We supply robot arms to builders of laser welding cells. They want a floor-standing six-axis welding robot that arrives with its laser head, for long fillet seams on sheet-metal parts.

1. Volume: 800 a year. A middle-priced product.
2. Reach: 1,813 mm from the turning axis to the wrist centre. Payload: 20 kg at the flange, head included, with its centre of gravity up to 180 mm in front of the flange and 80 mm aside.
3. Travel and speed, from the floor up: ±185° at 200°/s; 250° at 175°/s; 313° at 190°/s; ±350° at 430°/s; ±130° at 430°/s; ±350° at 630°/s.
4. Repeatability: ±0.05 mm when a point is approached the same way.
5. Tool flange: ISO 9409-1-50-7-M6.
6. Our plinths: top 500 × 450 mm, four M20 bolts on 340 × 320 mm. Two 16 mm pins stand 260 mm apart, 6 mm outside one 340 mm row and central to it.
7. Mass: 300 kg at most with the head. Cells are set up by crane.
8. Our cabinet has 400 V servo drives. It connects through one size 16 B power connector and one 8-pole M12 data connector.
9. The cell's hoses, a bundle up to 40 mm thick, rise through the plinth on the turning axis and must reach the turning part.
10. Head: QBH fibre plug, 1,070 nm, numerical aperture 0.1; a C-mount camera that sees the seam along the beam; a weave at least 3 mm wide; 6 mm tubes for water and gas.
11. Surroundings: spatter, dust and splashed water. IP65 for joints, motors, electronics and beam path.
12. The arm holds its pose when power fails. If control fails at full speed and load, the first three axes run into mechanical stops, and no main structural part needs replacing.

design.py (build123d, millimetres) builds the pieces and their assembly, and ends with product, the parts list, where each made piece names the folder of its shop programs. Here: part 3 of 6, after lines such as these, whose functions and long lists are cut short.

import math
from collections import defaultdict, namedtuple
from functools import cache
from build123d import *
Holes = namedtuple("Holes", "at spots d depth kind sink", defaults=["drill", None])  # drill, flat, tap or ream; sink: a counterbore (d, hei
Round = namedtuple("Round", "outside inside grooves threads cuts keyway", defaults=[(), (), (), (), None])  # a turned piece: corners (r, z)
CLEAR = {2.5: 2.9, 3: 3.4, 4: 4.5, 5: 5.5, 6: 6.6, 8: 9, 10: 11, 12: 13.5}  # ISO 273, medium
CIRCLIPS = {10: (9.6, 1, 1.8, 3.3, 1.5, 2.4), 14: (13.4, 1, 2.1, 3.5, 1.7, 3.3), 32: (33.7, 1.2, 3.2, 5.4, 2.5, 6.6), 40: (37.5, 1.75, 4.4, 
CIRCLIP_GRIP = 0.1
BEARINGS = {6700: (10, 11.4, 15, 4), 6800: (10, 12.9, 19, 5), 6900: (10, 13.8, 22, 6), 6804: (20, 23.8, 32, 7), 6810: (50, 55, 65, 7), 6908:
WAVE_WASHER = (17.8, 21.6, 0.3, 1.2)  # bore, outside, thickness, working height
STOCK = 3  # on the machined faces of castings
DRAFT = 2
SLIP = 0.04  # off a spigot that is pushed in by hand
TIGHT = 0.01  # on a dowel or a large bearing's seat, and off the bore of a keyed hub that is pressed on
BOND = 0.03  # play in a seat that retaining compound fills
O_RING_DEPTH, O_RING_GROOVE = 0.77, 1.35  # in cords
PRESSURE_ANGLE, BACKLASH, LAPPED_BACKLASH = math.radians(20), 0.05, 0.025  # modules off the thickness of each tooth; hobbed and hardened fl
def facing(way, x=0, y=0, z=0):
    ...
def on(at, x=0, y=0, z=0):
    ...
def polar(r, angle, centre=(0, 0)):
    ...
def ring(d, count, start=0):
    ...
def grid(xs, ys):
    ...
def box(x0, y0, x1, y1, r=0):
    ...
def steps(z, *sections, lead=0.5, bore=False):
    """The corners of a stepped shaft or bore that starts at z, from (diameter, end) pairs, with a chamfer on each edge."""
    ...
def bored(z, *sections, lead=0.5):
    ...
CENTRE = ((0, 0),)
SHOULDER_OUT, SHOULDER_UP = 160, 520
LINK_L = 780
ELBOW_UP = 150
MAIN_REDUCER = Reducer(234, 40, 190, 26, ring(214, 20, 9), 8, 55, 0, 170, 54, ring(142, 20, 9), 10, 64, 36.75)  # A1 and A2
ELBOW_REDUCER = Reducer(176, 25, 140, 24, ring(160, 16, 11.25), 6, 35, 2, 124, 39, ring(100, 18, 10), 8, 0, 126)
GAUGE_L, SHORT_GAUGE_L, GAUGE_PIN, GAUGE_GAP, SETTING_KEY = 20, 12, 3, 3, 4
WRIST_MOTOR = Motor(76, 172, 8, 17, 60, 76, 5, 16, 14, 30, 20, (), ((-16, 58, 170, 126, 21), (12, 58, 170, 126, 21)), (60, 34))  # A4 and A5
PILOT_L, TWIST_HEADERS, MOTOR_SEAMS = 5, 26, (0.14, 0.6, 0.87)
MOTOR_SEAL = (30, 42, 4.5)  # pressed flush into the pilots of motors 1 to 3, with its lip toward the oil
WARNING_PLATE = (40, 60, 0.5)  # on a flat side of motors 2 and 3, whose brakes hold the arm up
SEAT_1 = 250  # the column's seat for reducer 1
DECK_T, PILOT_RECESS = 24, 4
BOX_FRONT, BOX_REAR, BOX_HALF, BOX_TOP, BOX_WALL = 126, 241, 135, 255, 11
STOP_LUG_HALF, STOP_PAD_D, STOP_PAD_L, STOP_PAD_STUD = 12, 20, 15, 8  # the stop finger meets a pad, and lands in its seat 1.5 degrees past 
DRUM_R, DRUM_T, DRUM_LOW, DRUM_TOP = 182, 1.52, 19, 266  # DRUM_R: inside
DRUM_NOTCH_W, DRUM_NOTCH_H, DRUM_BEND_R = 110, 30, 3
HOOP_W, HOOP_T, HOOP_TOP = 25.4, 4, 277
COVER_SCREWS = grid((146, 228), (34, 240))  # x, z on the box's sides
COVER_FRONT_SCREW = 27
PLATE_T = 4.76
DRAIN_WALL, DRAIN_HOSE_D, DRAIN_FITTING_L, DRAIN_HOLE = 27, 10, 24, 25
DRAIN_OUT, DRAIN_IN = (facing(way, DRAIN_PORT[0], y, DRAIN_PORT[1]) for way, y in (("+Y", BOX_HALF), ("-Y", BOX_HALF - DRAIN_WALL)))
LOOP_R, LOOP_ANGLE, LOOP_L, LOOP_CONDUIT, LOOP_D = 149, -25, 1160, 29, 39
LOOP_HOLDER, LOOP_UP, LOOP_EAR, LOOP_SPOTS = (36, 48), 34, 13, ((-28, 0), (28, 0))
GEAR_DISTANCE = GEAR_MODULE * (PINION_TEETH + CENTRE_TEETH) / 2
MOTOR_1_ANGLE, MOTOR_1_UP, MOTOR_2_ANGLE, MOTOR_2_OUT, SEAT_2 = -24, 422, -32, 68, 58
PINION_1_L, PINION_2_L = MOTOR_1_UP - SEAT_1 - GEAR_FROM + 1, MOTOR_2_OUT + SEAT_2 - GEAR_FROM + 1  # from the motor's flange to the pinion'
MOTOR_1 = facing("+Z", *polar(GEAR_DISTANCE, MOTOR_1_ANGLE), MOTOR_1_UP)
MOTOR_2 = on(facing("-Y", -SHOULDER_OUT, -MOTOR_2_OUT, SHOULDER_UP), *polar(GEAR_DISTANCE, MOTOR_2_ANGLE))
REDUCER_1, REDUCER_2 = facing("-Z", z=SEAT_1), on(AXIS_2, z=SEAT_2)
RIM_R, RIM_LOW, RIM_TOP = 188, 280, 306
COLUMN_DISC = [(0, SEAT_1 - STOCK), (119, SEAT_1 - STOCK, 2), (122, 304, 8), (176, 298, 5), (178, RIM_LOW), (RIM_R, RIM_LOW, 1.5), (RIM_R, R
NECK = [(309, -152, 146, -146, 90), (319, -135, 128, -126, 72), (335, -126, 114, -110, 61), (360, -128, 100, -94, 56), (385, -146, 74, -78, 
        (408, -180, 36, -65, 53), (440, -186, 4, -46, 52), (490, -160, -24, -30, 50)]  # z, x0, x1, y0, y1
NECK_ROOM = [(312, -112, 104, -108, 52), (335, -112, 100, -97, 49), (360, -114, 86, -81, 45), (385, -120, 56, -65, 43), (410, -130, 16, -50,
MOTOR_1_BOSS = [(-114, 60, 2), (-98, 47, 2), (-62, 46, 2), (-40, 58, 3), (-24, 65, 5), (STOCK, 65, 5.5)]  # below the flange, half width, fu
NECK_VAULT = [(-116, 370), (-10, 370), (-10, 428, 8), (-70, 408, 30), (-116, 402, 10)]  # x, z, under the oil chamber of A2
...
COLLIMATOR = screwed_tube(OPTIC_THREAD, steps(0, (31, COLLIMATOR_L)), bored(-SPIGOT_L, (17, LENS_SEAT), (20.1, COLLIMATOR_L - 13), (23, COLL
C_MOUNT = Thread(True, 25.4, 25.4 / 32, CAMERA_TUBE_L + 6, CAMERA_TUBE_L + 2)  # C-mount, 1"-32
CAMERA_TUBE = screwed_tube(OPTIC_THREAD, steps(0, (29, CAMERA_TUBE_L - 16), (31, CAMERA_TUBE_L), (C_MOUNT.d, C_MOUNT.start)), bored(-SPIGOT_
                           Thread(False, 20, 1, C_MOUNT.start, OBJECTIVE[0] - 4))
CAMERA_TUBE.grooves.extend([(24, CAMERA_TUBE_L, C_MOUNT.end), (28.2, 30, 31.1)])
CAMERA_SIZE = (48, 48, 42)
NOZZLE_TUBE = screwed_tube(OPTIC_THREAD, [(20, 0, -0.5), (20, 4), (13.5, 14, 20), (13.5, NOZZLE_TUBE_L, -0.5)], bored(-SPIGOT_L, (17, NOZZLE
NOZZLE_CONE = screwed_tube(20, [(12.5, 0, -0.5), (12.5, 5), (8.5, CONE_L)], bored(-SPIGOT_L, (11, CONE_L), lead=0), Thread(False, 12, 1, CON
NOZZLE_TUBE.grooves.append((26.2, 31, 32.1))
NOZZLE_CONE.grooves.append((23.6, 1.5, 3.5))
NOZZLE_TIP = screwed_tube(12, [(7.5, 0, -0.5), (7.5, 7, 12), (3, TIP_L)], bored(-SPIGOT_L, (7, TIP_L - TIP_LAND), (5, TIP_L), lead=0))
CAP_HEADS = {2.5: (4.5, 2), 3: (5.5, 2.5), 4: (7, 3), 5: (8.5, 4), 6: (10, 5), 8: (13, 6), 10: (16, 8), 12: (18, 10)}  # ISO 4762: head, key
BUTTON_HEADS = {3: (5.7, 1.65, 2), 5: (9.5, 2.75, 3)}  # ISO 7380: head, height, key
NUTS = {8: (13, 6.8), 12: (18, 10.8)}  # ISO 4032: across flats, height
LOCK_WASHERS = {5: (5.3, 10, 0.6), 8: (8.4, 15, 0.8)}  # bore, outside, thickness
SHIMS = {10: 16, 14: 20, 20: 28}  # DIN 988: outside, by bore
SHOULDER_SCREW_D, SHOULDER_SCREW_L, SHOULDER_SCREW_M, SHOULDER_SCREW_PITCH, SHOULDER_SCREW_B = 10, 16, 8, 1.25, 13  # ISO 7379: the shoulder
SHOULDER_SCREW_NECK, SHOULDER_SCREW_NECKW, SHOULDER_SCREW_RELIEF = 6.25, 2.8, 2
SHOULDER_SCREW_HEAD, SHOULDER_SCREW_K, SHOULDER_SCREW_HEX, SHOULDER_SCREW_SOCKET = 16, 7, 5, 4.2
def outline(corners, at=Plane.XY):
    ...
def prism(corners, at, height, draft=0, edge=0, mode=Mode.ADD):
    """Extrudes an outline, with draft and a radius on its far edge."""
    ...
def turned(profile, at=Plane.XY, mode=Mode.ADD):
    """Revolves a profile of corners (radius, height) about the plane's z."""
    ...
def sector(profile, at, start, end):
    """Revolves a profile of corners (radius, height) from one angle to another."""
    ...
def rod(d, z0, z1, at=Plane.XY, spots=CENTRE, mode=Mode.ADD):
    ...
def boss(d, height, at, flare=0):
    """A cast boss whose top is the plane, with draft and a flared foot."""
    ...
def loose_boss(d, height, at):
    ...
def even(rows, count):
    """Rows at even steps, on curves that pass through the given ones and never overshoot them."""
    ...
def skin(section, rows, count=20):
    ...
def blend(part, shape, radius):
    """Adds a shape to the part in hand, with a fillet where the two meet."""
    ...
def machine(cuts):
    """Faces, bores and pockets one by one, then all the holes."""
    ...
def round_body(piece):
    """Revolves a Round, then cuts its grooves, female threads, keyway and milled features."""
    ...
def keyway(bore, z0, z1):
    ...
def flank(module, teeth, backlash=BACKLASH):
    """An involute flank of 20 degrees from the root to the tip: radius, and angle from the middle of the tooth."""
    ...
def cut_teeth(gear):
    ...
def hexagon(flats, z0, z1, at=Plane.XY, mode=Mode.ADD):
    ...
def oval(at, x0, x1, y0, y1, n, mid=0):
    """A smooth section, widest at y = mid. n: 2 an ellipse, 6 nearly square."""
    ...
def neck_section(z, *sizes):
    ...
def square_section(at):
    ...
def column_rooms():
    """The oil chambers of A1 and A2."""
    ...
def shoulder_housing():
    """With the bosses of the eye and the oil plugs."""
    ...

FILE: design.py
@cache
def column_body():
    with BuildPart() as column:
        add(skin(neck_section, NECK, 14))
        add(skin(neck_section, NECK_ROOM, 8), mode=Mode.SUBTRACT)
        prism(CABLE_WINDOW, facing("-Y", y=120), 110, mode=Mode.SUBTRACT)
        turned(COLUMN_DISC)
        add(shoulder_housing())
        prism(NECK_VAULT, facing("-Y", y=30), 58, mode=Mode.SUBTRACT)
        prism(box(-65.5, -65.5, 65.5, 65.5, 22), on(MOTOR_2, z=-34), 34 + STOCK, DRAFT / 2)
        add(skin(square_section(MOTOR_1), MOTOR_1_BOSS, 12))
        boss(74, 36, facing("-Z", *polar(GEAR_DISTANCE, MOTOR_1_ANGLE), SEAT_1 + 19))  # round pinion 1
        rim = Plane.XY.offset(RIM_LOW + 2)
        for angle in RIM_LUGS:
            prism(box(RIM_R - 8, -11, RIM_R + 15, 11, 3), rim.rotated((0, 0, angle)), RIM_TOP - RIM_LOW - 3, edge=1.5)
        for sx, sy in grid((-1, 1), (-1, 1)):  # pads for the fork slots
            prism([(sx * 44, sy * 167), (sx * 44, sy * RIM_PAD_Y, 2), (sx * 92, sy * RIM_PAD_Y, 2), (sx * 95, sy * 146)], rim, RIM_TOP - RIM_LOW - 3)
        prism(SLING_LUG, facing("-Y", -SHOULDER_OUT, 22, SHOULDER_UP), 12)
        rod(FINGER_HUB_D + 2, FINGER_LOW - FINGER_BOSS_L - STOCK, FINGER_LOW + 2, spots=[(FINGER_PIVOT, 0)])
        boss(44, 18, facing("-Z", FINGER_PIVOT, 0, FINGER_LOW - FINGER_BOSS_L + 1))
        for at in BUFFERS_2:
            boss(30, 26, on(at, z=STOCK))
        sector(STOP_BLOCK, REDUCER_2, *BUFFER_2_ANGLES)
        boss(18, 66, on(LAND_2, z=STOCK))
        for spot in BRACKET_SCREWS:
            boss(22, 44, on(COLUMN_BRACKET, *spot, STOCK))
        prism(box(-46, -18, 8, 8, 8), on(COLUMN_SADDLE, z=-18), 18)
        boss(DISC_HOLE_D + 12, 15, on(DISC_HOLE, z=STOCK))
        prism(box(-39, -13, 39, 13, 11), on(DISC_CLAMP, z=-15), 15, DRAFT)
    return column.part


@cache
def column_casting():
    with BuildPart() as column:
        add(column_body())
        add(column_rooms(), mode=Mode.SUBTRACT)
    return column.part


@cache
def make_column():
    with BuildPart() as column:
        add(column_casting())
        machine(COLUMN_CUTS)
    return column.part


@cache
def finger_casting():
    """The trailing stop of A1, about its pivot."""
    reach, r = FINGER_PIVOT + FINGER_REACH, FINGER_D / 2
    with BuildPart() as finger:
        add(skin(lambda x, low, high, half: oval(facing("+X", x), -half, half, low, high, 2.8, (low + high) / 2), FINGER_ROWS, 14))
        turned([(0, FINGER_TIP - FINGER_LOW), (r - 1, FINGER_TIP - FINGER_LOW, 3), (r, RIM_LOW - FINGER_LOW), (r, 14, 3), (0, 15)], facing("+Z", -reach))
        turned([(0, -2), (FINGER_HUB_D / 2, -2), (FINGER_HUB_D / 2, FINGER_HUB_H, 3), (0, FINGER_HUB_H)])
    return finger.part


@cache
def make_stop_finger():
    with BuildPart() as finger:
        add(finger_casting())
        machine(FINGER_CUTS)
    return finger.part


# ================================================================ Link arm
def link_section(z, half, ridge, corner, face, wall=0):
    half, lean = half - wall, math.tan(math.radians(DRAFT))
    side = [(half - lean * (LINK_PARTING - corner), corner + wall, 14 - wall), (half, LINK_PARTING), (half - lean * (face - LINK_PARTING), face - wall, 11 - wall)]
    return outline([(0, ridge + wall, 24), *side, *[(-c[0], *c[1:]) for c in side[::-1]]], Plane.XY.offset(z))


@cache
def link_body():
    (z0, r0, *low), (z1, r1, *top) = LINK_ROWS[0], LINK_ROWS[-1]
    turns = (15, 25, 35, 45, 55, 65, 78)
    rows = [(z0 - polar(r0, a)[0], polar(r0, a)[1], *low[:2], low[2] - polar(8, a)[0]) for a in turns] + LINK_ROWS
    rows += [(z1 + polar(r1, a)[0], polar(r1, a)[1], *top[:2], top[2] - polar(10, a)[0]) for a in turns[::-1]]
    with BuildPart() as link:
        add(skin(link_section, rows, 48))
        turned([(0, HUB_2 - PILOT_RECESS - STOCK), (92, HUB_2 - PILOT_RECESS - STOCK, 2), (93, 140), (0, 140)], facing("+Y"))
        turned([(0, HUB_3 - PILOT_RECESS - STOCK), (70, HUB_3 - PILOT_RECESS - STOCK, 2), (72, 120), (0, 120)], facing("+Y", z=LINK_L))
        for s in (1, -1):  # stop horns of A2
            horn = Solid.make_loft([outline([(s * x, z, r) for x, z, r in corners], facing("-Y", y=y)) for corners, y in ((HORN, HORN_TIP), (HORN_ROOT, 134))])
            blend(link, horn.fillet(3.5, horn.faces().sort_by(Axis.Y)[0].edges()), 4)
        prism(box(-HORN_3_HALF, -11, HORN_3_HALF, 11, 5), on(LAND_3, z=-30), 28, 2 * DRAFT, 2)  # stop horn of A3
        prism(box(-9, -6.5, 9, 6.5, 3), on(LAND_3, z=-3), 3 + STOCK, 2 * DRAFT)  # land for its notch
        for at in LINK_PADS:
            prism([(-27, -14, 7), (0, -5, 12), (27, -14, 7), (27, 14, 7), (0, 5, 12), (-27, 14, 7)], on(at, z=-7), 7, 4 * DRAFT)
        prism([(-40, -68), (40, -68), (0, 26, 11)], on(GAUGE_2, z=-22), 25)
    return link.part


def sloping_pad(at):
    with BuildPart() as pad:
        prism(box(-33, -18, 33, 18, 6), facing("+Y", y=at.origin.Y - 40, z=at.origin.Z), 52, DRAFT)
        split(bisect_by=at, keep=Keep.BOTTOM)
    return pad.part

@cache
def link_room():
    """The cable way and the two screw pockets."""
    with BuildPart() as room:
        rows = [row for row in even(LINK_ROWS, 27) if 85 < row[0] < 700]
        add(Solid.make_loft([link_section(*row, LINK_WALL) for row in rows]))
        for z, half, start, end, floor in LINK_POCKETS:
            add(Solid.make_loft([oval(facing("-Y", y=y, z=z), -half - e, half + e, start - e, end + e, 2) for y, e in ((floor, 0), (240, 4))]))
        for at in LINK_CLAMPS:
            add(sloping_pad(at), mode=Mode.SUBTRACT)
        rod(14, -5, STOCK, LINK_EARTH, mode=Mode.SUBTRACT)
    return room.part


@cache
def link_casting():
    with BuildPart() as link:
        add(link_body())
        add(link_room(), mode=Mode.SUBTRACT)
    return link.part


@cache
def make_link_arm():
    with BuildPart() as link:
        add(link_casting())
        machine(LINK_CUTS)
    return link.part


# ================================================================ Arm housing
def arm_section(x, ridge, upper_y, upper_z, half, lower_y, lower_z, keel, r):
    side = [(lower_y, lower_z, r), (half, 0, 64), (upper_y, upper_z, r)]
    return outline([(0, keel, 64), *side, (0, ridge, 64), *[(-y, z, r) for y, z, r in side[::-1]]], facing("+X", x, 0, ELBOW_UP))


def arm_crest():
    """The rib along the ridge, and its two pads."""
    with BuildPart() as crest:
        for way, s in (("-Y", 1), ("+Y", -1)):
            for x in TOP_PADS:
                prism(box(x - 10.5, s * (TOP_PAD_Z - 30), x + 10.5, s * (TOP_PAD_Z + STOCK)), facing(way), 26, DRAFT, 3)
        prism(ARM_RIB, facing("-Y", y=3), 6)
    return crest.part


@cache
def arm_body():
    with BuildPart() as arm:
        add(skin(arm_section, ARM_ROWS, 10))
        blend(arm, arm_crest(), 3)
        add(skin(lambda z, *sizes: oval(Plane.XY.offset(z), *sizes), ARM_WEB, 10))
        turned(ELBOW_LOBE, facing("+Y"))
        for way, s in (("-Y", 1), ("+Y", -1)):
            prism([(c[0], s * c[1], *c[2:]) for c in ARM_FIN], facing(way), 6 if s > 0 else 52, DRAFT, 3)
        for at in SIDE_PADS:
            for spot in BRACKET_SCREWS:
                boss(20, 20, on(at, *spot, 2))
        prism(SIDE_RIB, facing("-Y", y=-55), 12, DRAFT, 1)
        boss(14, 22, SIDE_TAP)
        for x, y, z in (at.origin for at in ARM_SADDLES):
            prism(box(x - 10, z - STOCK, x + 10, z + 30, 4), facing("-Y", y=-20), -y - 12, DRAFT)
        prism(box(-24, -9, 9, 9, 8), Plane(GAUGE_3.location * Pos(0, 0, -7) * Rot(0, 0, GAUGE_3_ANGLE)), 9)  # ear for the cartridge of A3
        rod(16, -GAUGE_L, 0, GAUGE_3)
        boss(ELBOW_BUFFER[0], BUFFER_3.origin.Y + STOCK - 46, on(BUFFER_3, z=STOCK))
        prism(box(78, -19, BUFFER_3_R, 19, 4), Plane(facing("+Y").location * Rot(0, 0, BUFFER_3_ANGLE)), SEAT_3 + STOCK, DRAFT)  # ties the buffer's boss to the lobe
    return arm.part


@cache
def arm_rooms():
    with BuildPart() as room:
        add(skin(lambda x, half, low, high, n: oval(facing("+X", x, 0, ELBOW_UP), -half, half, low, high, n), ARM_ROOM, 16))
        for at in (MOTOR_4, MOTOR_5):
            rod(WRIST_MOTOR.pilot_d - 2 * STOCK, -20, 40, at)
        for at in SIDE_PADS:
            add(loose_boss(16, 14, -on(at, *BRACKET_SCREWS[1], -SIDE_BOSS_DEPTH)), mode=Mode.SUBTRACT)
    with BuildPart() as elbow:
        turned(ELBOW_ROOM, facing("+Y"))
    with BuildPart() as pockets:
        for sy, sz in grid((1, -1), (1, -1)):
            prism([(sy * c[0], sz * c[1], *c[2:]) for c in ARM_POCKET], facing("+X", ARM_POCKET_FROM, 0, ELBOW_UP), ARM_POCKET_TO - ARM_POCKET_FROM, edge=4.5)
    return room.part, elbow.part, pockets.part


@cache
def arm_casting():
    with BuildPart() as arm:
        add(arm_body())
        add(arm_rooms(), mode=Mode.SUBTRACT)
    return arm.part


@cache
def make_arm_housing():
    with BuildPart() as arm:
        add(arm_casting())
        machine(ARM_CUTS)
    return arm.part


# ================================================================ Castings of the in-line wrist
@cache
def gear_housing_casting():
    with BuildPart() as housing:
        turned(GEAR_HOUSING, facing("+X"))
    return housing.part


@cache
def make_gear_housing():
    with BuildPart() as housing:
        add(gear_housing_casting())
        machine(GEAR_HOUSING_CUTS)
    return housing.part


@cache
def forearm_body():
    with BuildPart() as forearm:
        turned([(0, FOREARM_SKIN[0][1]), *FOREARM_SKIN, (0, FOREARM_SKIN[-1][1])], facing("+X").rotated((30, 0, 0)))
    return forearm.part


def collar_pockets(mode):
    for k in range(COLLAR_POCKETS):
        prism(COLLAR_POCKET, facing("+X", COLLAR_POCKET_FROM).rotated((360 * k / COLLAR_POCKETS, 0, 0)), COLLAR_POCKET_TO - COLLAR_POCKET_FROM, edge=3.5, mode=mode)


@cache
def forearm_casting():
    with BuildPart() as forearm:
        add(forearm_body())
        turned(FOREARM_ROOM, facing("+X"), Mode.SUBTRACT)
        collar_pockets(Mode.SUBTRACT)
    return forearm.part


@cache
def make_forearm():
    with BuildPart() as forearm:
        add(forearm_casting())
        machine(FOREARM_CUTS)
    return forearm.part


@cache
def wrist_body():
    with BuildPart() as neck:
        turned([(0, 0), *WRIST_NECK, (0, COLLAR_X + STOCK)], facing("+X"))
    with BuildPart() as body:
        turned([(0, BEND_SEAT - STOCK), *WRIST_BARREL, (0, TRUNNION_SEAT + STOCK)], facing("+Y").rotated((0, 180, 0)))
        blend(body, neck.part, 6)
        for sy, sz in grid((1, -1), (1, -1)):
            prism([(x, sz * z, r) for x, z, r in WRIST_POCKET], facing("-Y" if sy > 0 else "+Y", y=sy * 65), 65 - WRIST_POCKET_FLOOR, edge=3, mode=Mode.SUBTRACT)
    return body.part


@cache
def wrist_room():
    with BuildPart() as room:
        turned(BARREL_BORE, facing("+Y").rotated((0, 180, 0)))
        turned(NECK_BORE, facing("+X"))
    return room.part


@cache
def wrist_casting():
    with BuildPart() as body:
        add(wrist_body())
        add(wrist_room(), mode=Mode.SUBTRACT)
    return body.part


@cache
def make_wrist_body():
    with BuildPart() as body:
        add(wrist_casting())
        machine(WRIST_BODY_CUTS)
    return body.part


def fork_wall(side, plan):
    """A wall of the fork from its outlines in y, z and in x, z, with draft to both sides of the parting at x = 0."""
    with BuildPart() as wall:
        for way, s in (("+X", 1), ("-X", -1)):
            prism([(y, s * z, *r) for y, z, *r in side], facing(way), 60, FORK_DRAFT)
        prism(plan, facing("-Y", y=110), 220, mode=Mode.INTERSECT)
    return wall.part


def rounded_wall(side, plan, r, near):
    """The same, with a radius on the edges of its plan that lie under y = near."""
    wall = fork_wall(side, plan)
    rim = [f for f in wall.faces() if abs(f.normal_at().Y) < 1e-6]
    return wall.fillet(r, [e for e in ShapeList(rim).edges() if e.center().Y < near and abs((e % 0.5).Y) < 0.999])


@cache
def fork_body():
    walls = [rounded_wall(CHEEK_BEND, CHEEK, 3.5, -13), fork_wall(box(CHEEK_IN - 4, -45, CHEEK_IN + 2.5, 45), box(-39, -39, 39, 39, 39)),  # the cheek, and the pad for reducer 5's output
             rounded_wall(box(RING_IN, -65, CASE_IN + 3, 45), FORK_RING, 1.5, RING_IN + 2), rounded_wall(box(CASE_IN, -120, CASE_FACE + STOCK, 50), BELT_CASE, 1, CASE_IN + 2)]
    with BuildPart() as fork:
        add(walls[:2])
        add(skin(lambda y, half, low, top, mid: oval(facing("-Y", y=y), -half, half, low, top, 2, mid), BRIDGE, 24))
        turned([(0, TWIST_SEAT - STOCK), (39.5, TWIST_SEAT - STOCK + 1), (40, -94, 16), (24, -78), (0, -78)])
        add(walls[2:])
    return fork.part


@cache
def fork_rooms():
    with BuildPart() as bore:
        rod(52, RING_IN - 1, COVER_TOP, facing("+Y"))
    with BuildPart() as recess:
        turned([(0, 4), (24, 4), (23, -13, 3), (14, -14, 3), (13, -37, 4), (0, -37)], REDUCER_6)
    return bore.part, recess.part


@cache
def fork_casting():
    with BuildPart() as fork:
        add(fork_body())
        add(fork_rooms(), mode=Mode.SUBTRACT)
    return fork.part


@cache
def make_fork():
    with BuildPart() as fork:
        add(fork_casting())
        machine(FORK_CUTS)
    return fork.part


def belt_room():
    """The belt case's outline less its wall, waisted round the cover's screws: x and -z."""
    side = [(37, -39, 25), (39, 14, 4), (25, 18, 4), (25, 34, 4), (39, 38, 4), (35, 107, 21)]
    return side + [(-x, z, r) for x, z, r in side[::-1]]


@cache
def belt_cover_casting():
    rim = COVER_FACE - 2
    with BuildPart() as cover:
        prism([(x, -z, r) for x, z, r in BELT_CASE], facing("+Y", y=rim), COVER_TOP - rim, DRAFT, 7)
        prism(belt_room(), facing("+Y", y=rim), COVER_TOP - rim - 4.5, DRAFT, 3, Mode.SUBTRACT)
    return cover.part


@cache
def make_belt_cover():
    with BuildPart() as cover:
        add(belt_cover_casting())
        machine(BELT_COVER_CUTS)
    return cover.part


# ================================================================ Gears, shafts and their housings
def turned_piece(piece, gear=None):
    with BuildPart() as part:
        round_body(piece)
        if gear:
            cut_teeth(gear)
    return part.part


@cache
def make_finger_pin():
    return turned_piece(FINGER_PIN)


@cache
def make_cable_bush():
    return turned_piece(CABLE_BUSH)


@cache
def make_cable_tube():
    return turned_piece(CABLE_TUBE)


@cache
def make_centre_gear():
    return turned_piece(CENTRE_GEAR, CENTRE_GEAR_TEETH)


@cache
def make_pinion_1():
    return turned_piece(*pinion(PINION_1_L))


@cache
def make_pinion_2():
    return turned_piece(*pinion(PINION_2_L))


@cache
def make_bearing_carrier():
    return turned_piece(BEARING_CARRIER)


@cache
def make_long_spacer():
    return turned_piece(LONG_SPACER)


@cache
def make_short_spacer():
    return turned_piece(SHORT_SPACER)


@cache
def make_wheel_4():
    return turned_piece(WHEEL_4, WHEEL_TOOTHING)


@cache
def make_wheel_5():
    return turned_piece(WHEEL_5, WHEEL_5_TEETH)


@cache
def make_idler_gear():
    return turned_piece(IDLER_GEAR, IDLER_TEETH)


@cache
def make_shaft_pinion():
    return turned_piece(SHAFT_PINION, SHAFT_PINION_TEETH)


@cache
def make_connecting_shaft():
    return turned_piece(CONNECTING_SHAFT)


@cache
def make_drive_tube():
    return turned_piece(DRIVE_TUBE)


@cache
def make_core_shaft():
    return turned_piece(CORE_SHAFT)


@cache
def make_coupling(bore):
    return turned_piece(COUPLINGS[bore])


@cache
def make_bearing_sleeve():
    return turned_piece(BEARING_SLEEVE)


@cache
def make_trunnion():
    return turned_piece(TRUNNION)


@cache
def make_cross_shaft():
    return turned_piece(CROSS_SHAFT)


@cache
def make_gear_lid():
    return turned_piece(GEAR_LID)


@cache
def make_centring_cap():
    return turned_piece(CENTRING_CAP)


@cache
def make_tool_flange():
    return turned_piece(TOOL_FLANGE)


# ================================================================ Bought: reducers, motors, bevel gears and the belt drive
def seal_groove(d, z, cord):
    turned(box(d / 2 - O_RING_DEPTH * cord, z - O_RING_GROOVE * cord / 2, d / 2 + 1, z + O_RING_GROOVE * cord / 2), mode=Mode.SUBTRACT)


@cache
def make_reducer_case(unit):
    with BuildPart() as case:
        turned([*steps(-unit.pilot_l, (unit.pilot_d - SLIP, 0), (unit.flange_d, unit.flange_t)), *bored(-unit.pilot_l, (min(unit.out_d, unit.pilot_d - 8), 2), (unit.out_d, unit.flange_t))[::-1]])
        machine([Holes(facing("+Z", z=unit.flange_t - unit.sink), unit.case_spots, CLEAR[unit.case_m], unit.flange_t - unit.sink, "flat", (1.5 * unit.case_m + 1.5, unit.sink) if unit.sink else None)])
        machine(ZERO_MARKS.get(unit, []))
        if unit in (MAIN_REDUCER, ELBOW_REDUCER):
            seal_groove(unit.pilot_d, -unit.pilot_l / 2, 3)
    return case.part


@cache
def make_reducer_output(unit):
    with BuildPart() as output:
        turned([(unit.bore / 2, -unit.pilot_l), *steps(-unit.pilot_l, (min(unit.out_d, unit.pilot_d - 8) - SLIP, 2 + SLIP), (unit.out_d - SLIP, unit.out_z)), (unit.bore / 2, unit.out_z)])
        shaft = INPUTS[unit].outside
        rod(2 * shaft[-3][0] + SLIP, -unit.pilot_l, shaft[-3][1], mode=Mode.SUBTRACT)
        for (r, z0, _), (_, z1, _) in zip(shaft[::2], shaft[1::2]):
            rod(2 * r + SLIP, z0 - SLIP, z1 + SLIP, mode=Mode.SUBTRACT)
        machine(output_cuts(unit))
    return output.part


@cache
def make_reducer_input(unit):
    return turned_piece(INPUTS[unit])


def motor_inside(motor):
    """The diameters of the case's bore, the air gap, the shaft and its bearings, then the places of stator, rear wall, brake and resolver."""
    (bore, gap), shaft = motor.stator, motor.shaft_d + 6
    return bore, gap, shaft, 2 * round(0.9 * shaft), *((round(a * motor.length), round(b * motor.length)) for a, b in ((0.12, 0.6), (0.63, 0.69), (0.69, 0.85), (0.88, 0.97)))


@cache
def make_motor_case(motor):
    half, inner = motor.frame / 2, motor.frame / 2 - motor.notch
    bore, _, shaft, bearing, _, wall, _, resolver = motor_inside(motor)
    quarter = [(half, inner, 1), (inner, inner, motor.notch / 3), (inner, half, 1)]
    section = lambda less: [(p.real, p.imag, r) for k in range(4) for p, r in ((complex(x - less, y - less) * 1j ** k, r) for x, y, r in quarter)]
    with BuildPart() as case:
        prism(box(-half, -half, half, half, -round(motor.frame / 16)), Plane.XY, motor.flange_t)
        prism(section(0.6), Plane.XY, motor.length - 1)
        seams = [round(share * motor.length) for share in MOTOR_SEAMS]
        for z0, z1 in zip([0, *seams], [*seams, motor.length]):  # end shield, stator, brake housing and rear cover
            prism(section(0), Plane.XY.offset(z0 + 0.8), z1 - z0 - 0.8, edge=0.6 * (z1 == motor.length))
        for at in grid((-0.66 * inner, 0.66 * inner), (-0.85 * half, 0.85 * half)):  # the rear cover's screws
            rod(1.5 * motor.screw, motor.length, motor.length + 2, spots=[at])
            hexagon(motor.screw / 2, motor.length, motor.length + 2, facing("+Z", *at), Mode.SUBTRACT)
        turned([(0, -PILOT_L), (motor.pilot_d / 2 - SLIP / 2, -PILOT_L, -0.3), (motor.pilot_d / 2 - SLIP / 2, 0), (0, 0)])
        z = motor.length
        for d, height in motor.cap:
            rod(d, z, z + height)
            z += height
        for x, out, rear, mouth, d in motor.sockets:  # angled M23 and M17 sockets
            rod(0.8 * d, half - 1, out, facing("-Y", x, 0, rear - 0.45 * d))
            turned([(0, mouth), *steps(mouth, (d, mouth + 1.1 * d), (0.84 * d, rear), lead=1), (0, rear)], facing("+Z", x, -out))
        if not motor.sockets:  # a block with two flat headers
            prism(box(-15, -half - 9.5, 15, -half + 1, 1), Plane.XY.offset(10), TWIST_HEADERS - 10)
        rod(CLEAR[motor.screw], 0, motor.flange_t, spots=ring(motor.circle, 4, 45), mode=Mode.SUBTRACT)
        if motor.frame > WRIST_MOTOR.frame:
            seal_groove(motor.pilot_d, -2.7, 2)
            rod(MOTOR_SEAL[1], -PILOT_L, 0, mode=Mode.SUBTRACT)
        rod(bearing, 0, wall[1], mode=Mode.SUBTRACT)
        rod(shaft + 1, -PILOT_L, 0, mode=Mode.SUBTRACT)
        for z0, z1 in ((wall[1] - wall[0], wall[0]), (wall[1], resolver[1])):
            rod(bore, z0, z1, mode=Mode.SUBTRACT)
    return case.part


@cache
def make_motor_rotor(motor):
    _, gap, shaft, _, stator, _, _, resolver = motor_inside(motor)
    return turned_piece(Round(steps(-motor.shaft_l, (motor.shaft_d, -COUPLING_FROM), (shaft - SLIP, stator[0] + 10), (gap - 1, stator[1] - 10), (shaft - SLIP, resolver[1] - 1)), cuts=rotor_cuts(motor)))


@cache
def make_motor_stator(motor):
    bore, gap, _, _, (z0, z1), *_ = motor_inside(motor)
    a, b = gap / 2, bore / 2
    with BuildPart() as stator:  # the stack, with its winding's heads
        turned([(a + 2, z0, 1.5), (b - 2, z0, 1.5), (b - 2, z0 + 10), (b, z0 + 10), (b, z1 - 10), (b - 2, z1 - 10), (b - 2, z1, 1.5), (a + 2, z1, 1.5), (a + 2, z1 - 10), (a, z1 - 10), (a, z0 + 10), (a + 2, z0 + 10)])
    return stator.part


@cache
def make_motor_bearing(motor):
    _, _, shaft, bearing, _, wall, *_ = motor_inside(motor)
    return make_ring(shaft, bearing, wall[1] - wall[0])


@cache
def make_motor_brake(motor):
    bore, _, shaft, _, _, _, (z0, z1), _ = motor_inside(motor)
    with BuildPart() as brake:  # magnet, friction disc, plate
        turned([(shaft / 2 + 0.5, z0), *steps(z0, (bore - 4, z1 - 7), (bore - 12, z1 - 3), (bore - 4, z1)), (shaft / 2 + 0.5, z1)])
    return brake.part


@cache
def make_motor_resolver(motor):
    _, _, shaft, bearing, *_, (z0, z1) = motor_inside(motor)
    with BuildPart() as resolver:
        turned(box(shaft / 2 + 0.3, z0, bearing / 2, z1, -0.5))
    return resolver.part

@cache
def make_mitre_gear(teeth, bore):
    """A straight mitre gear along z, its cones' apex at the origin and a tooth on +x."""
    toe, back, hub, nose = (SMALL_TOE, SMALL_BACK, 17, 14) if teeth == SMALL_TEETH else (SMALL_BACK, LARGE_BACK, 27, 24)
    cone, back, hole = MITRE_MODULE * teeth / math.sqrt(2), back - SHIM_T, (bore - TIGHT * (bore < 20)) / 2
    small, root = 1 - MITRE_FACE / cone, -1.25 * MITRE_MODULE
    section = lambda height, size=1: ((cone + height) * size / math.sqrt(2), (cone - height) * size / math.sqrt(2))  # r, z of a height over the pitch cone
    side = [polar(r, a, (-cone, 0)) for r, a in flank(MITRE_MODULE, teeth * math.sqrt(2), LAPPED_BACKLASH)[1:]]
    side = [(root - 0.4, side[0][1]), *side]
    tooth = Solid.make_loft([Wire.make_polygon([(section(h, size)[0], w * size, section(h, size)[1]) for h, w in side + [(h, -w) for h, w in side[::-1]]]) for size in (small, 1)])
    with BuildPart() as gear:
        heel, tip = section(root, 1.01), section(root, small - 0.01)
        turned([(hole, toe), (tip[0] - abs(tip[1] - toe), toe), tip, heel, (heel[0] - 1, heel[1] + 1), (hub / 2, heel[1] + 1), (hub / 2, back - 1), (nose / 2, back - 1), (nose / 2, back), (hole, back, -0.3)])
        add([Rot(0, 0, 360 * k / teeth) * tooth for k in range(teeth)])
        keyway(bore, toe, back)
        if bore == 20:  # seat for the core shaft's bearing
            turned(box((19 + BOND) / 2, toe, 12, toe + 5))
    return gear.part


@cache
def make_pulley():
    """An HTD 3M pulley with one flange; the two pulleys have theirs on opposite sides."""
    r = PULLEY_TEETH * BELT_PITCH / (2 * math.pi) - BELT_LAND
    with BuildPart() as pulley:
        turned([(5, 0), *steps(0, (round(2 * r) + 4, 1.2), (2 * r, PULLEY_W), lead=0), (5, PULLEY_W)])
        groove = Solid.extrude(Face(outline([(r + 1, 1), (r - 1.28, 0.92, 0.85), (r - 1.28, -0.92, 0.85), (r + 1, -1)], Plane.XY.offset(1.2))), (0, 0, PULLEY_W))
        add([Rot(0, 0, 360 * k / PULLEY_TEETH) * groove for k in range(PULLEY_TEETH)], mode=Mode.SUBTRACT)
        keyway(10, 0, PULLEY_W)
    return pulley.part


def belt_path():
    """The straight spans of the pitch line, round both pulleys and inside the idler: start, end, and the way out of the loop."""
    r = PULLEY_TEETH * BELT_PITCH / (2 * math.pi)
    wheels, spans = [(0j, r), (BELT_SPAN * 1j, r), (complex(*ROLLER_AT), -ROLLER_D / 2 - BELT_BACK)], []
    for (a, ra), (b, rb) in zip(wheels, wheels[1:] + wheels[:1]):
        lean = (ra - rb) / abs(b - a)
        out = (b - a) / abs(b - a) * complex(lean, -math.sqrt(1 - lean ** 2))
        spans.append((a + ra * out, b + rb * out, out))
    return spans


def belt_loop(offset):
    ends = [[Vector(p.real, p.imag) for p in (a + offset * out, b + offset * out)] for a, b, out in belt_path()]
    return Wire([edge for (a, b), (c, _) in zip(ends, ends[1:] + ends[:1]) for edge in (Edge.make_line(a, b), Edge.make_tangent_arc(b, b - a, c))])


@cache
def make_belt():
    line = belt_loop(0)

    def on_loop(s, depth):
        share = s / line.length % 1
        return tuple(line @ share + Vector(0, 0, BELT_LAND + depth).cross(line % share))[:2]
    with BuildPart() as belt:
        extrude(Face(belt_loop(BELT_BACK)), BELT_W, dir=(0, 0, 1))
        prism([on_loop((k - BELT_TEETH // 3) * BELT_PITCH + s, depth) for k in range(BELT_TEETH) for s, depth in ((-0.95, 0), (-0.4, 1.1), (0.4, 1.1), (0.95, 0))], Plane.XY, BELT_W, mode=Mode.SUBTRACT)
    return belt.part


@cache
def make_idler_stud():
    """An eccentric sleeve with a hexagon to turn it by, and the screw that clamps it."""
    sleeve = facing("+Z", y=ROLLER_THROW)
    with BuildPart() as stud:
        turned([(0, 0), *steps(0, (13, 0.9), (11 - SLIP, BELT_W + 1.1), lead=0.2), (0, BELT_W + 1.1)], sleeve)
        hexagon(13, BELT_W + 1.1, BELT_W + 4, sleeve)
        turned([(0, -7), *steps(-7, (5, BELT_W + 4), (8.5, BELT_W + 8), lead=0.2), (0, BELT_W + 8)])
        hexagon(4, BELT_W + 5, BELT_W + 8, mode=Mode.SUBTRACT)
    return stud.part


# ================================================================ Covers, brackets and the resolver board
@cache
def make_drum_cover():
    outer, knee = DRUM_R + DRUM_T, polar(DRUM_R + DRUM_T + DRUM_BEND_R, DRUM_OPEN)
    with BuildPart() as cover:
        with BuildSketch(Plane.XY.offset(DRUM_LOW)):
            with BuildLine():
                for r, y in ((DRUM_R, BOX_HALF), (outer, BOX_HALF + DRUM_T)):
                    CenterArc((0, 0), r, DRUM_OPEN, 360 - 2 * DRUM_OPEN)
                    for s in (1, -1):
                        RadiusArc(polar(r, s * DRUM_OPEN), (knee[0], s * y), -s * (knee[1] - y))
                for s in (1, -1):
                    Polyline((knee[0], s * BOX_HALF), (DRUM_TAIL, s * BOX_HALF), (DRUM_TAIL, s * (BOX_HALF + DRUM_T)), (knee[0], s * (BOX_HALF + DRUM_T)))
            make_face()
        extrude(amount=DRUM_TOP - DRUM_LOW)
        prism(box(knee[0] + 8, BOX_TOP, DRUM_TAIL + 9, DRUM_TOP + 9, 4), facing("-Y", y=outer), 2 * outer, mode=Mode.SUBTRACT)
        rod(CLEAR[6], -outer, outer, facing("-Y"), COVER_SCREWS, Mode.SUBTRACT)
        rod(DRAIN_HOLE, 0, DRUM_T, DRAIN_OUT, mode=Mode.SUBTRACT)
        rod(CLEAR[6], DRUM_R - 2, outer + 2, facing("-X", z=COVER_FRONT_SCREW), mode=Mode.SUBTRACT)
        for angle in DRUM_NOTCHES:  # over the floor bolts
            prism(drum_notch(), facing("+X").rotated((0, 0, angle)), outer + 2, mode=Mode.SUBTRACT)
    return cover.part


def drum_notch():
    half, top = DRUM_NOTCH_W / 2, DRUM_LOW + DRUM_NOTCH_H
    return [(-half, DRUM_LOW), (-half, DRUM_LOW - 2), (half, DRUM_LOW - 2), (half, DRUM_LOW), (half - 26, top, 24), (26 - half, top, 24)]


@cache
def make_hoop():
    with BuildPart() as hoop:
        with BuildSketch(Plane.XZ.rotated((0, 0, HOOP_OPEN))):
            Polygon(*(c[:2] for c in box(DRUM_R - HOOP_T, HOOP_TOP - HOOP_W, DRUM_R, HOOP_TOP)), align=None)
        revolve(axis=Axis.Z, revolution_arc=360 - 2 * HOOP_OPEN)
    return hoop.part


@cache
def make_connector_plate():
    with BuildPart() as plate:
        prism(PLATE_SHAPE, Plane.XY, PLATE_T)
        for window in PLATE_WINDOWS:
            prism(window, Plane.XY, PLATE_T, mode=Mode.SUBTRACT)
        for spot, d in PLATE_HOLES:
            rod(d, 0, PLATE_T, spots=[spot], mode=Mode.SUBTRACT)
        rod(4, 0, PLATE_T, spots=PLATE_TAPS, mode=Mode.SUBTRACT)
    return plate.part


def resolver_room():
    (length, width, _), (x, y) = RDC_SIZE, RDC_SCREWS[-1]
    quarter = [(length / 2 - RDC_WALL, y - 7, 2), (x - 7, y - 7, 5), (x - 7, width / 2 - RDC_WALL, 2)]
    return [(sx * u, sy * v, r) for sx, sy in ((1, 1), (-1, 1), (-1, -1), (1, -1)) for u, v, r in quarter[::sx * sy]]


@cache
def resolver_box_casting():
    height = RDC_SIZE[2]
    with BuildPart() as lid:
        prism(centred((0, 0), RDC_SIZE, 7), Plane.XY.offset(-2), height + 2, DRAFT, 1)
        prism(resolver_room(), Plane.XY.offset(-2), height + 2 - RDC_WALL, DRAFT, mode=Mode.SUBTRACT)
        for spot in BOARD_SCREWS:
            boss(8, height - RDC_WALL - RDC_PAD + 2, facing("-Z", *spot, RDC_PAD - 2))
    return lid.part


@cache
def make_resolver_box():
    with BuildPart() as lid:
        add(resolver_box_casting())
        machine(RDC_CUTS)
    return lid.part


@cache
def make_resolver_board():
    with BuildPart() as board:
        prism(centred((0, 0), BOARD_SIZE), Plane.XY, BOARD_T)
        rod(3.2, 0, BOARD_T, spots=BOARD_SCREWS, mode=Mode.SUBTRACT)
    return board.part


@cache
def make_column_bracket():
    with BuildPart() as bracket:
        prism(COLUMN_BRACKET_SHAPE, Plane.XY, BRACKET_T)
        rod(CLEAR[8], 0, BRACKET_T, spots=BRACKET_SCREWS, mode=Mode.SUBTRACT)
        rod(CLEAR[6], 0, BRACKET_T, spots=clamp_holes(*COLUMN_CLAMP), mode=Mode.SUBTRACT)
    return bracket.part


@cache
def make_arm_bracket():
    """An angle: its short leg lies on z = 0, the long one stands at +y."""
    down, t, r = ARM_BRACKET_DOWN, BRACKET_T, ARM_BRACKET_R
    with BuildPart() as bracket:
        prism([*ARM_BRACKET_FOOT, *((ARM_BRACKET_FOOT[k][0], down - r) for k in (-1, 0))], Plane.XY, t)
        prism([(down - r - 1, 0), (down + t, 0, r + t), (down + t, ARM_BRACKET_OUT), (down, ARM_BRACKET_OUT), (down, t, r), (down - r - 1, t)], facing("+X", ARM_BRACKET_FOOT[0][0]), ARM_LEG_W)
        rod(CLEAR[8], 0, t, spots=BRACKET_SCREWS, mode=Mode.SUBTRACT)
        rod(CLEAR[6], 0, t, facing("+Y", ARM_CLAMP_X, down, ARM_CLAMP_OUT), clamp_holes(0, 0, 90), Mode.SUBTRACT)
    return bracket.part


def flat_piece(thickness, corners, holes=(), windows=()):
    with BuildPart() as sheet:
        prism(corners, Plane.XY, thickness)
        for window in windows:
            prism(window, Plane.XY, thickness, mode=Mode.SUBTRACT)
        for at, d in holes:
            rod(d, 0, thickness, spots=[at], mode=Mode.SUBTRACT)
    return sheet.part


@cache
def make_gasket():
    return flat_piece(GASKET_T, [(x, -z, r) for x, z, r in BELT_CASE], [(s, CLEAR[5]) for s in BELT_COVER_SCREWS], [belt_room()])


@cache
def make_box_gasket():
    return flat_piece(GASKET_T, centred((0, 0), RDC_SIZE, 7), [(s, CLEAR[4]) for s in RDC_SCREWS], [resolver_room()])


@cache
def make_header_seal():
    return flat_piece(HEADER_SEAL[2], centred((0, 0), HEADER_SEAL, 6), windows=[centred((0, 0), HEADER_SLOT, 3)])


@cache
def make_warning_plate():
    return flat_piece(WARNING_PLATE[2], centred((0, 0), WARNING_PLATE, 4))


# ================================================================ Laser head
@cache
def make_adapter_plate():
    with BuildPart() as plate:
        prism(ADAPTER, Plane.XY.offset(-ADAPTER_T), ADAPTER_T + HEAD_UP)
        machine(ADAPTER_CUTS)
    return plate.part


@cache
def make_back_plate():
    with BuildPart() as plate:
        prism(BACK_PLATE, facing("-X", BACK_REAR), BACK_REAR - BACK_FRONT)
        machine(BACK_CUTS)
    return plate.part


@cache
def make_head_body():
    with BuildPart() as body:
        prism(HEAD_SECTION, facing("-X", BACK_FRONT), BACK_FRONT - HEAD_FRONT)
        prism(HEAD_FOOT, facing("-X", BACK_FRONT), HEAD_FOOT_T)
        machine(HEAD_CUTS)
    return body.part


@cache
def make_front_cover():
    with BuildPart() as cover:
        prism(HEAD_SECTION, on(FRONT_FACE, z=-FRONT_COVER_T), FRONT_COVER_T)
        machine(FRONT_COVER_CUTS)
    return cover.part


@cache
def make_scanner_cap():
    with BuildPart() as cap:
        prism(centred((0, 0), SCANNER_CAP), Plane.XY, SCANNER_CAP[2])
        machine(SCANNER_CAP_CUTS)
    return cap.part


@cache
def make_focus_block():
    with BuildPart() as block:
        prism(centred((0, 0), FOCUS_BLOCK), facing("-Z"), FOCUS_BLOCK[2])
        machine(FOCUS_CUTS)
    return block.part


@cache
def make_drawer():
    with BuildPart() as drawer:
        prism(centred((0, 0), DRAWER_FACE), facing("-X", DRAWER_FRONT), DRAWER_FACE[2])
        prism(centred((0, 0), (DRAWER_W, DRAWER_T), 3.5), facing("+X", DRAWER_FRONT), DRAWER_END - DRAWER_FRONT)
        machine(DRAWER_CUTS)
    return drawer.part


@cache
def make_water_gasket():
    return flat_piece(GASKET_T, WATER_FOOT, WATER_GASKET_HOLES)


@cache
def make_head_gasket(name):
    return flat_piece(GASKET_T, *HEAD_GASKETS[name])


@cache
def make_rear_cover():
    return flat_piece(REAR_COVER_T, *HEAD_GASKETS["Rear"][:2])


@cache
def make_water_block():
    with BuildPart() as block:
        prism(WATER_FOOT, Plane.XY, WATER_FOOT_T)
        prism(centred((0, 0), WATER_BLOCK), Plane.XY, WATER_BLOCK[2])
        machine(WATER_CUTS)
    return block.part


@cache
def make_vent_plate():
    with BuildPart() as plate:
        prism(centred((0, 0), VENT_SIZE, 2), Plane.XY, VENT_T)
        for spot in VENT_SLOTS:
            prism(centred(spot, VENT_SLOT, 1), Plane.XY, VENT_T, mode=Mode.SUBTRACT)
        rod(CLEAR[3], 0, VENT_T, spots=VENT_SCREWS, mode=Mode.SUBTRACT)
    return plate.part


def mirror_carrier(piece):
    with BuildPart() as holder:
        round_body(piece)
        split(bisect_by=MIRROR_SEAT, keep=Keep.BOTTOM)
    return holder.part


@cache
def make_mirror_holder():
    return mirror_carrier(MIRROR_HOLDER)


@cache
def make_mirror_mount():
    return mirror_carrier(MIRROR_MOUNT)


@cache
def make_collimator():
    return turned_piece(COLLIMATOR)


@cache
def make_camera_tube():
    return turned_piece(CAMERA_TUBE)


@cache
def make_nozzle_tube():
    return turned_piece(NOZZLE_TUBE)


@cache
def make_nozzle_cone():
    return turned_piece(NOZZLE_CONE)


@cache
def make_nozzle_tip():
    return turned_piece(NOZZLE_TIP)


# ================================================================ Bought: optics and fittings of the head
@cache
def make_lens(d, edge, crown):
    with BuildPart() as lens:
        with BuildSketch(Plane.XZ):
            with BuildLine():
                Polyline((0, edge + crown), (0, 0), (d / 2, 0), (d / 2, edge))
                TangentArc((0, edge + crown), (d / 2, edge), tangent=(1, 0)) if crown else Line((0, edge), (d / 2, edge))
            make_face()
        revolve(axis=Axis.Z)
    return lens.part


@cache
def make_mirror():
    with BuildPart() as glass:
        with BuildSketch():
            Ellipse(12, 17)
        extrude(amount=MIRROR_T)
    return glass.part


@cache
def make_scanner_case():
    with BuildPart() as case:
        rod(SCANNER_D - SLIP, -24, 6)
        rod(SCANNER_D + 4, 0, 3)
        prism(box(-19, -4, 19, 4, 3), Plane.XY, 3)
        rod(CLEAR[3], 0, 3, spots=SCANNER_SCREWS, mode=Mode.SUBTRACT)
        rod(4, -24, 0, mode=Mode.SUBTRACT)
    return case.part


@cache
def make_scanner_rotor():
    with BuildPart() as rotor:
        rod(4 - SLIP, -30, -SLIP)
        prism(centred((0, BEAM_Z - HEAD_TOP), WOBBLE_MIRROR, -5), facing("+X", -MIRROR_T), MIRROR_T)
    return rotor.part


@cache
def make_camera():
    with BuildPart() as camera:
        prism(centred((0, 0), CAMERA_SIZE, 2), Plane.XY, CAMERA_SIZE[2], edge=1)
        rod(C_MOUNT.d, 0, 8, mode=Mode.SUBTRACT)
        turned([(2.5, 0), *steps(0, (9, 5), (7, 11), lead=0.3), (2.5, 11)], facing("+Z", -14, 14, CAMERA_SIZE[2]))
    return camera.part


@cache
def make_fibre_socket():
    """A QBH receiver, with its locking sleeve and that sleeve's grub screw."""
    low = -SPIGOT_L - LOCK_RING_T
    return turned_piece(Round([*steps(low, (OPTIC_THREAD, 0), (34, 10), (36, 34))[:-1], (18, 34), (15, 38)], bored(low, (12, 6), (16, 38)), [(35, 14, 14.6), (35, 28, 28.6)],
                              cuts=[Holes(facing("-X", -17, 0, 5), CENTRE, 2.5, 1.5, "flat")]))


@cache
def make_objective():
    length = OBJECTIVE[1] - OBJECTIVE[0]
    return turned_piece(Round(steps(0, (20, length)), bored(0, (13, 3), (15, length), lead=0), cuts=[Holes(facing("+Z", z=length), ring(17.5, 2), 1.2, 2, "flat")]))


@cache
def make_panel():
    with BuildPart() as panel:
        prism(centred((0, 0), PANEL_SIZE, 2.5), Plane.XY, PANEL_SIZE[2])
        add([Pos(*spot) * make_lamp() for spot in PANEL_LAMPS], mode=Mode.SUBTRACT)
    return panel.part


@cache
def make_lamp():
    with BuildPart() as lamp:
        prism(centred((0, 0), LAMP_SIZE, 2), Plane.XY.offset(0.4), PANEL_SIZE[2])
    return lamp.part


@cache
def make_window_seal():
    """A jacket that is open outward, drawn at its free height and without its spring."""
    a, b, height = WINDOW_SEAL[0] / 2, WINDOW_SEAL[1] / 2, WINDOW_SEAL[2]
    with BuildPart() as seal:
        turned([(a, 0), (b, 0), (b, 0.6), (a + 0.7, 0.6), (a + 0.7, height - 1.1), (b, height - 0.9), (b, height - 0.5), (b - 0.8, height), (b - 1.2, height), (a, height - 0.6)])
    return seal.part


@cache
def make_fitting(elbow):
    with BuildPart() as fitting:
        turned([(0, -5), *steps(-5, (6, 0), (11.8, 16.5), (9, 19), lead=0.3), (0, 19)])
        hexagon(12, 0, 4)
        mouth = facing("+Y", 0, 2, 10.5) if elbow else Plane.XY
        if elbow:
            turned([(0, 0), *steps(0, (11, 16.5), (9, 19), lead=0.3), (0, 19)], mouth)
        rod(3, -5, 12, mode=Mode.SUBTRACT)
        turned([(0, -2), (1.4, -2), (1.4, 4), (3, 4), (3, 19), (0, 19)], mouth, Mode.SUBTRACT)
    return fitting.part


# ================================================================ Standard parts
@cache
def make_screw(m, length):
    head, key = CAP_HEADS[m]
    with BuildPart() as screw:
        turned([(0, -length), (m / 2, -length, -min(0.12 * m, 0.6)), (m / 2, 0), (head / 2, 0), (head / 2, m, -m / 10), (0, m)])
        hexagon(key, 0.45 * m, m, mode=Mode.SUBTRACT)
    return screw.part


@cache
def make_button_screw(m, length):
    head, height, key = BUTTON_HEADS[m]
    with BuildPart() as screw:
        turned([(0, -length), (m / 2, -length, -0.12 * m), (m / 2, 0), (head / 2, 0), (head / 2, 0.15 * height), (0.4 * head, 0.7 * height, m / 2), (0.62 * key, height), (0, height)])
        hexagon(key, 0.4 * height, height, mode=Mode.SUBTRACT)
    return screw.part


@cache
def make_set_screw(m, length):
    with BuildPart() as screw:
        turned([(0, -length), (m / 2, -length, -0.12 * m), (m / 2, 0), (0, 0)])
        hexagon(m / 2, -m / 2, 0, mode=Mode.SUBTRACT)
    return screw.part


@cache
def make_shoulder_screw():
    down = (Align.CENTER, Align.CENTER, Align.MAX)
    with BuildPart() as screw:
        with Locations((0, 0, SHOULDER_SCREW_L + SHOULDER_SCREW_K)):
            Cylinder(SHOULDER_SCREW_HEAD / 2, SHOULDER_SCREW_K, align=down)
        chamfer(screw.edges().group_by(Axis.Z)[-1], 0.04 * SHOULDER_SCREW_HEAD)
        with BuildSketch(Plane.XY.offset(SHOULDER_SCREW_L + SHOULDER_SCREW_K)):
            RegularPolygon(SHOULDER_SCREW_HEX / 2, 6, major_radius=False)
        extrude(amount=-SHOULDER_SCREW_SOCKET, mode=Mode.SUBTRACT)
        with Locations((0, 0, SHOULDER_SCREW_L)):
            Cylinder(0.47 * SHOULDER_SCREW_D, SHOULDER_SCREW_RELIEF, align=down)
        with Locations((0, 0, SHOULDER_SCREW_L - SHOULDER_SCREW_RELIEF)):
            Cylinder(SHOULDER_SCREW_D / 2, SHOULDER_SCREW_L - SHOULDER_SCREW_RELIEF, align=down)  # the ground shoulder
        chamfer(screw.edges().group_by(Axis.Z)[0], 0.03 * SHOULDER_SCREW_D)
        Cylinder(SHOULDER_SCREW_NECK / 2, SHOULDER_SCREW_NECKW, align=down)
        with Locations((0, 0, -SHOULDER_SCREW_NECKW)):
            Cylinder(SHOULDER_SCREW_M / 2, SHOULDER_SCREW_B - SHOULDER_SCREW_NECKW, align=down)  # the thread, at its major diameter
        chamfer(screw.edges().group_by(Axis.Z)[0], 0.6 * SHOULDER_SCREW_PITCH)
    return screw.part


@cache
def make_nut(m):
    flats, height = NUTS[m]
    with BuildPart() as nut:
        hexagon(flats, 0, height)
        turned(box(m / 2, 0, 0.577 * flats, height, -0.6), mode=Mode.INTERSECT)
    return nut.part


@cache
def make_lock_nut():
    with BuildPart() as nut:
        hexagon(10, 0, 7)
        turned([(3, 0), (5.8, 0, -0.6), (5.8, 5.2, -0.6), (4.7, 5.2), (4, 7), (3, 7)], mode=Mode.INTERSECT)
    return nut.part


@cache
def make_ring(bore, outside, width, lead=0.3):
    with BuildPart() as part:
        turned(box(bore / 2, 0, outside / 2, width, -lead))
    return part.part


def make_shim(bore, thickness):
    return make_ring(bore + 0.1, SHIMS[bore] - 0.1, thickness, 0)


@cache
def make_lock_washer(m):
    """DIN 6798 A, as it lies when clamped."""
    bore, outside, t = LOCK_WASHERS[m]
    with BuildPart() as part:
        with BuildSketch():
            Circle(outside / 2)
            Circle(bore / 2, mode=Mode.SUBTRACT)
            with PolarLocations(outside / 2, 12):
                Rectangle((outside - bore) / 2, t, mode=Mode.SUBTRACT)
        extrude(amount=t)
    return part.part


@cache
def make_wave_washer():
    """Three waves, at their working height."""
    bore, outside, t, height = WAVE_WASHER
    with BuildPart() as washer:
        for k in range(6):
            rises = [(a, (height - t) * (1 + math.cos(math.radians(3 * a))) / 2) for a in range(60 * k, 60 * k + 61, 10)]
            add(Solid.make_loft([outline(box(bore / 2, z, outside / 2, z + t), Plane.XZ.rotated((0, 0, a))) for a, z in rises]))
    return washer.part


def raceway(r, width):
    return [(r, width / 2 - 1), (r - 0.4, width / 2), (r, width / 2 + 1)]


@cache
def make_inner_ring(size):
    bore, ring_d, _, width = BEARINGS[size]
    with BuildPart() as inner:
        turned([(bore / 2, 0, -0.3), (ring_d / 2, 0), *raceway(ring_d / 2, width), (ring_d / 2, width), (bore / 2, width, -0.3)])
    return inner.part


@cache
def make_outer_ring(size):
    """With the balls and seals, which lie a little below its faces."""
    bore, ring_d, outside, width = BEARINGS[size]
    a, b, c = ring_d / 2 + SLIP / 2, (outside - ring_d + bore) / 2, outside / 2
    with BuildPart() as outer:
        turned([(a, 0.3), (b, 0.3), (b, 0), (c, 0, -0.3), (c, width, -0.3), (b, width), (b, width - 0.3), (a, width - 0.3), *raceway(a, width)[::-1]])
    return outer.part


@cache
def make_key(w, h, length):
    with BuildPart() as bar:
        with BuildSketch():
            SlotOverall(length, w)
        extrude(amount=h)
        chamfer(bar.edges().filter_by(Axis.Z, reverse=True), 0.2 if w < 5 else 0.3)
    return bar.part

@cache
def make_circlip(d):
    """Its gap is at -y, and it thins toward its lugs. It is drawn a little into its groove's floor, which it grips."""
    groove, t, width, lug, hole, gap = CIRCLIPS[d]
    out = 1 if groove < d else -1
    r, across = groove / 2 - out * CIRCLIP_GRIP, gap / 2 + hole
    with BuildSketch() as lugs:
        Circle(max(r, r + out * lug))
        Circle(min(r, r + out * lug), mode=Mode.SUBTRACT)
        Rectangle(gap + 4 * hole, groove, align=(Align.CENTER, Align.MAX), mode=Mode.INTERSECT)
    with BuildPart() as clip:
        with BuildSketch():
            for (y, radius), mode in zip([(0.2 * out * width, r + 0.8 * out * width), (0, r)][::out], (Mode.ADD, Mode.SUBTRACT)):
                with Locations((0, y)):
                    Circle(radius, mode=mode)
            add(lugs.sketch)
            Rectangle(gap, groove, align=(Align.CENTER, Align.MAX), mode=Mode.SUBTRACT)
            with Locations([(s * across, -math.sqrt((r + out * (lug - hole)) ** 2 - across ** 2)) for s in (1, -1)]):
                Circle(hole / 2, mode=Mode.SUBTRACT)
        extrude(amount=t)
    return clip.part


@cache
def make_o_ring(seat, cord):
    """Drawn round, on the floor of its groove in a spigot of the seat's diameter."""
    with BuildPart() as seal:
        Torus(seat / 2 - (O_RING_DEPTH - 0.5) * cord, cord / 2)
    return seal.part


@cache
def make_face_seal(d, cord):
    with BuildPart() as seal:
        Torus((d + cord) / 2, cord / 2)
    return seal.part


@cache
def make_shaft_seal(shaft, seat, width):
    a, b = shaft / 2, seat / 2
    with BuildPart() as seal:
        turned([(a + 1.8, 0), (b + 0.15, 0, -0.7), (b + 0.15, width, -0.7), (b - 2.6, width), (b - 2.8, 2.2), (a + 2.4, 2.2), (a + 2.9, width - 1), (a + 1.8, width - 0.4), (a, width - 2.2), (a + 1.6, 2.2)])
    return seal.part


@cache
def make_dowel(d, length):
    return turned_piece(Round(steps(0, (d + TIGHT, length), lead=d / 10)))


@cache
def make_eye_bolt():
    with BuildPart() as eye:
        turned([(0, -20.5), (6, -20.5, -1), (6, 0), (15, 0), (15, 3), (9, 10), (0, 10)])
        turned(box(15, -6, 27, 6, 3), facing("+X", z=28))
    return eye.part


@cache
def make_oil_plug():
    with BuildPart() as plug:
        turned([(0, -12), *steps(-12, (16, 0), (21, 3)), (0, 3)])
        hexagon(17, 3, 9)
    return plug.part


@cache
def make_grease_plug():
    with BuildPart() as plug:
        turned([(0, -12), *steps(-12, (14, 0), (19, 3)), (0, 3)])
        hexagon(6, -4, 3, mode=Mode.SUBTRACT)
    return plug.part


@cache
def make_buffer():
    return turned_piece(Round([(5, -15, -0.8), (5, 0), (BUFFER_D / 2, 0), (BUFFER_D / 2, BUFFER_L, 3)]))


@cache
def make_elbow_buffer():
    d, depth = BUFFER_SPIGOT
    return turned_piece(Round([*steps(-depth - 12, (8, 0.5 - depth), (d - SLIP, 0))[:-1], ((d - SLIP) / 2, 0), (ELBOW_BUFFER[0] / 2, 0), (ELBOW_BUFFER[0] / 2, ELBOW_BUFFER[1], 3)]))


@cache
def make_stop_pad():
    return turned_piece(Round([(3, -STOP_PAD_STUD, -0.6), (3, 0), (STOP_PAD_D / 2, 0), (STOP_PAD_D / 2, STOP_PAD_L, 1.5)]))


@cache
def make_gauge_cartridge(length):
    tip = -length - GAUGE_PIN
    with BuildPart() as cartridge:
        turned([(0, tip), (1.5, tip + 2), (1.5, -length), *steps(-length, (8, 0), (10, 2), (7, 4), lead=0.3), (0, 4)])
        hexagon(3, 1, 4, mode=Mode.SUBTRACT)
    return cartridge.part


def conduit_seat(d, width, height):
    """A bore along x that grips a conduit, with rounded mouths."""
    r, end = (d - 1) / 2, width / 2 + 0.3
    turned([(0, -end), (r + 4, -end), (r, -end + 0.1, 3.5), (r, end - 0.1, 3.5), (r + 4, end), (0, end)], facing("+X", z=height), Mode.SUBTRACT)


@cache
def make_conduit_holder_half():
    with BuildPart() as half:
        prism(centred((0, 0), (CLAMP_W, CLAMP_L), 3), Plane.XY, CLAMP_H)
        conduit_seat(CONDUIT_D, CLAMP_W, CLAMP_H)
        machine([Holes(facing("-Z", z=7), CONDUIT_SPOTS, CLEAR[6], CLAMP_H, "flat", (11, 7))])
    return half.part


@cache
def make_loop_holder():
    width, half = LOOP_HOLDER[0], LOOP_HOLDER[1] / 2
    with BuildPart() as holder:
        prism([(-half, 0), (half, 0), (half, LOOP_UP + half, half - 2), (-half, LOOP_UP + half, half - 2)], facing("+X", -width / 2), width)
        prism(centred((0, 0), (2 * LOOP_SPOTS[1][0] + 20, 20), 9), Plane.XY, LOOP_EAR)
        conduit_seat(LOOP_D, width, LOOP_UP)
        machine([Holes(facing("+Z", z=LOOP_EAR / 2), LOOP_SPOTS, CLEAR[6], LOOP_EAR, "flat", (11, LOOP_EAR / 2))])
    return holder.part


@cache
def make_saddle():
    """A tie saddle, for the harness or the cell's hoses."""
    with BuildPart() as saddle:
        prism([(-6, 4), (6, 4), (15, 8), (15, 15, 2), (0, 9, 10), (-15, 15, 2), (-15, 8)], facing("+X", -3.5), 7)
        rod(14, 0, 8)
        machine([Holes(facing("+Z", z=4), CENTRE, CLEAR[5], 4, "flat", (10, 12))])
    return saddle.part


@cache
def make_power_socket():
    with BuildPart() as socket:
        prism(centred((0, 0), (113, 43), 4), Plane.XY, 4)
        prism(centred((0, 0), (93, 43), 4), Plane.XY, 29)
        prism(centred((0, 0), (84, 33), 2), facing("-Z"), 8)
        prism(centred((0, 0), (86, 36), 2), Plane.XY.offset(12), 17, mode=Mode.SUBTRACT)
        rod(2.5, 12, 24, spots=POWER_PINS)
        rod(6, -26, 26, facing("+Y", z=20), ((-32, 0), (32, 0)))  # pins for the hood's levers
        rod(CLEAR[4], 0, 4, spots=POWER_SCREWS, mode=Mode.SUBTRACT)
    return socket.part


@cache
def make_round_socket():
    """An M12 panel socket with an M16 x 1.5 mounting thread."""
    with BuildPart() as socket:
        turned([(0, -9), *steps(-9, (16, 0), (12, 17), lead=0.3), (4.5, 17), (4.5, 8), (0, 8)])
        hexagon(17.5, 0, 3)
    return socket.part
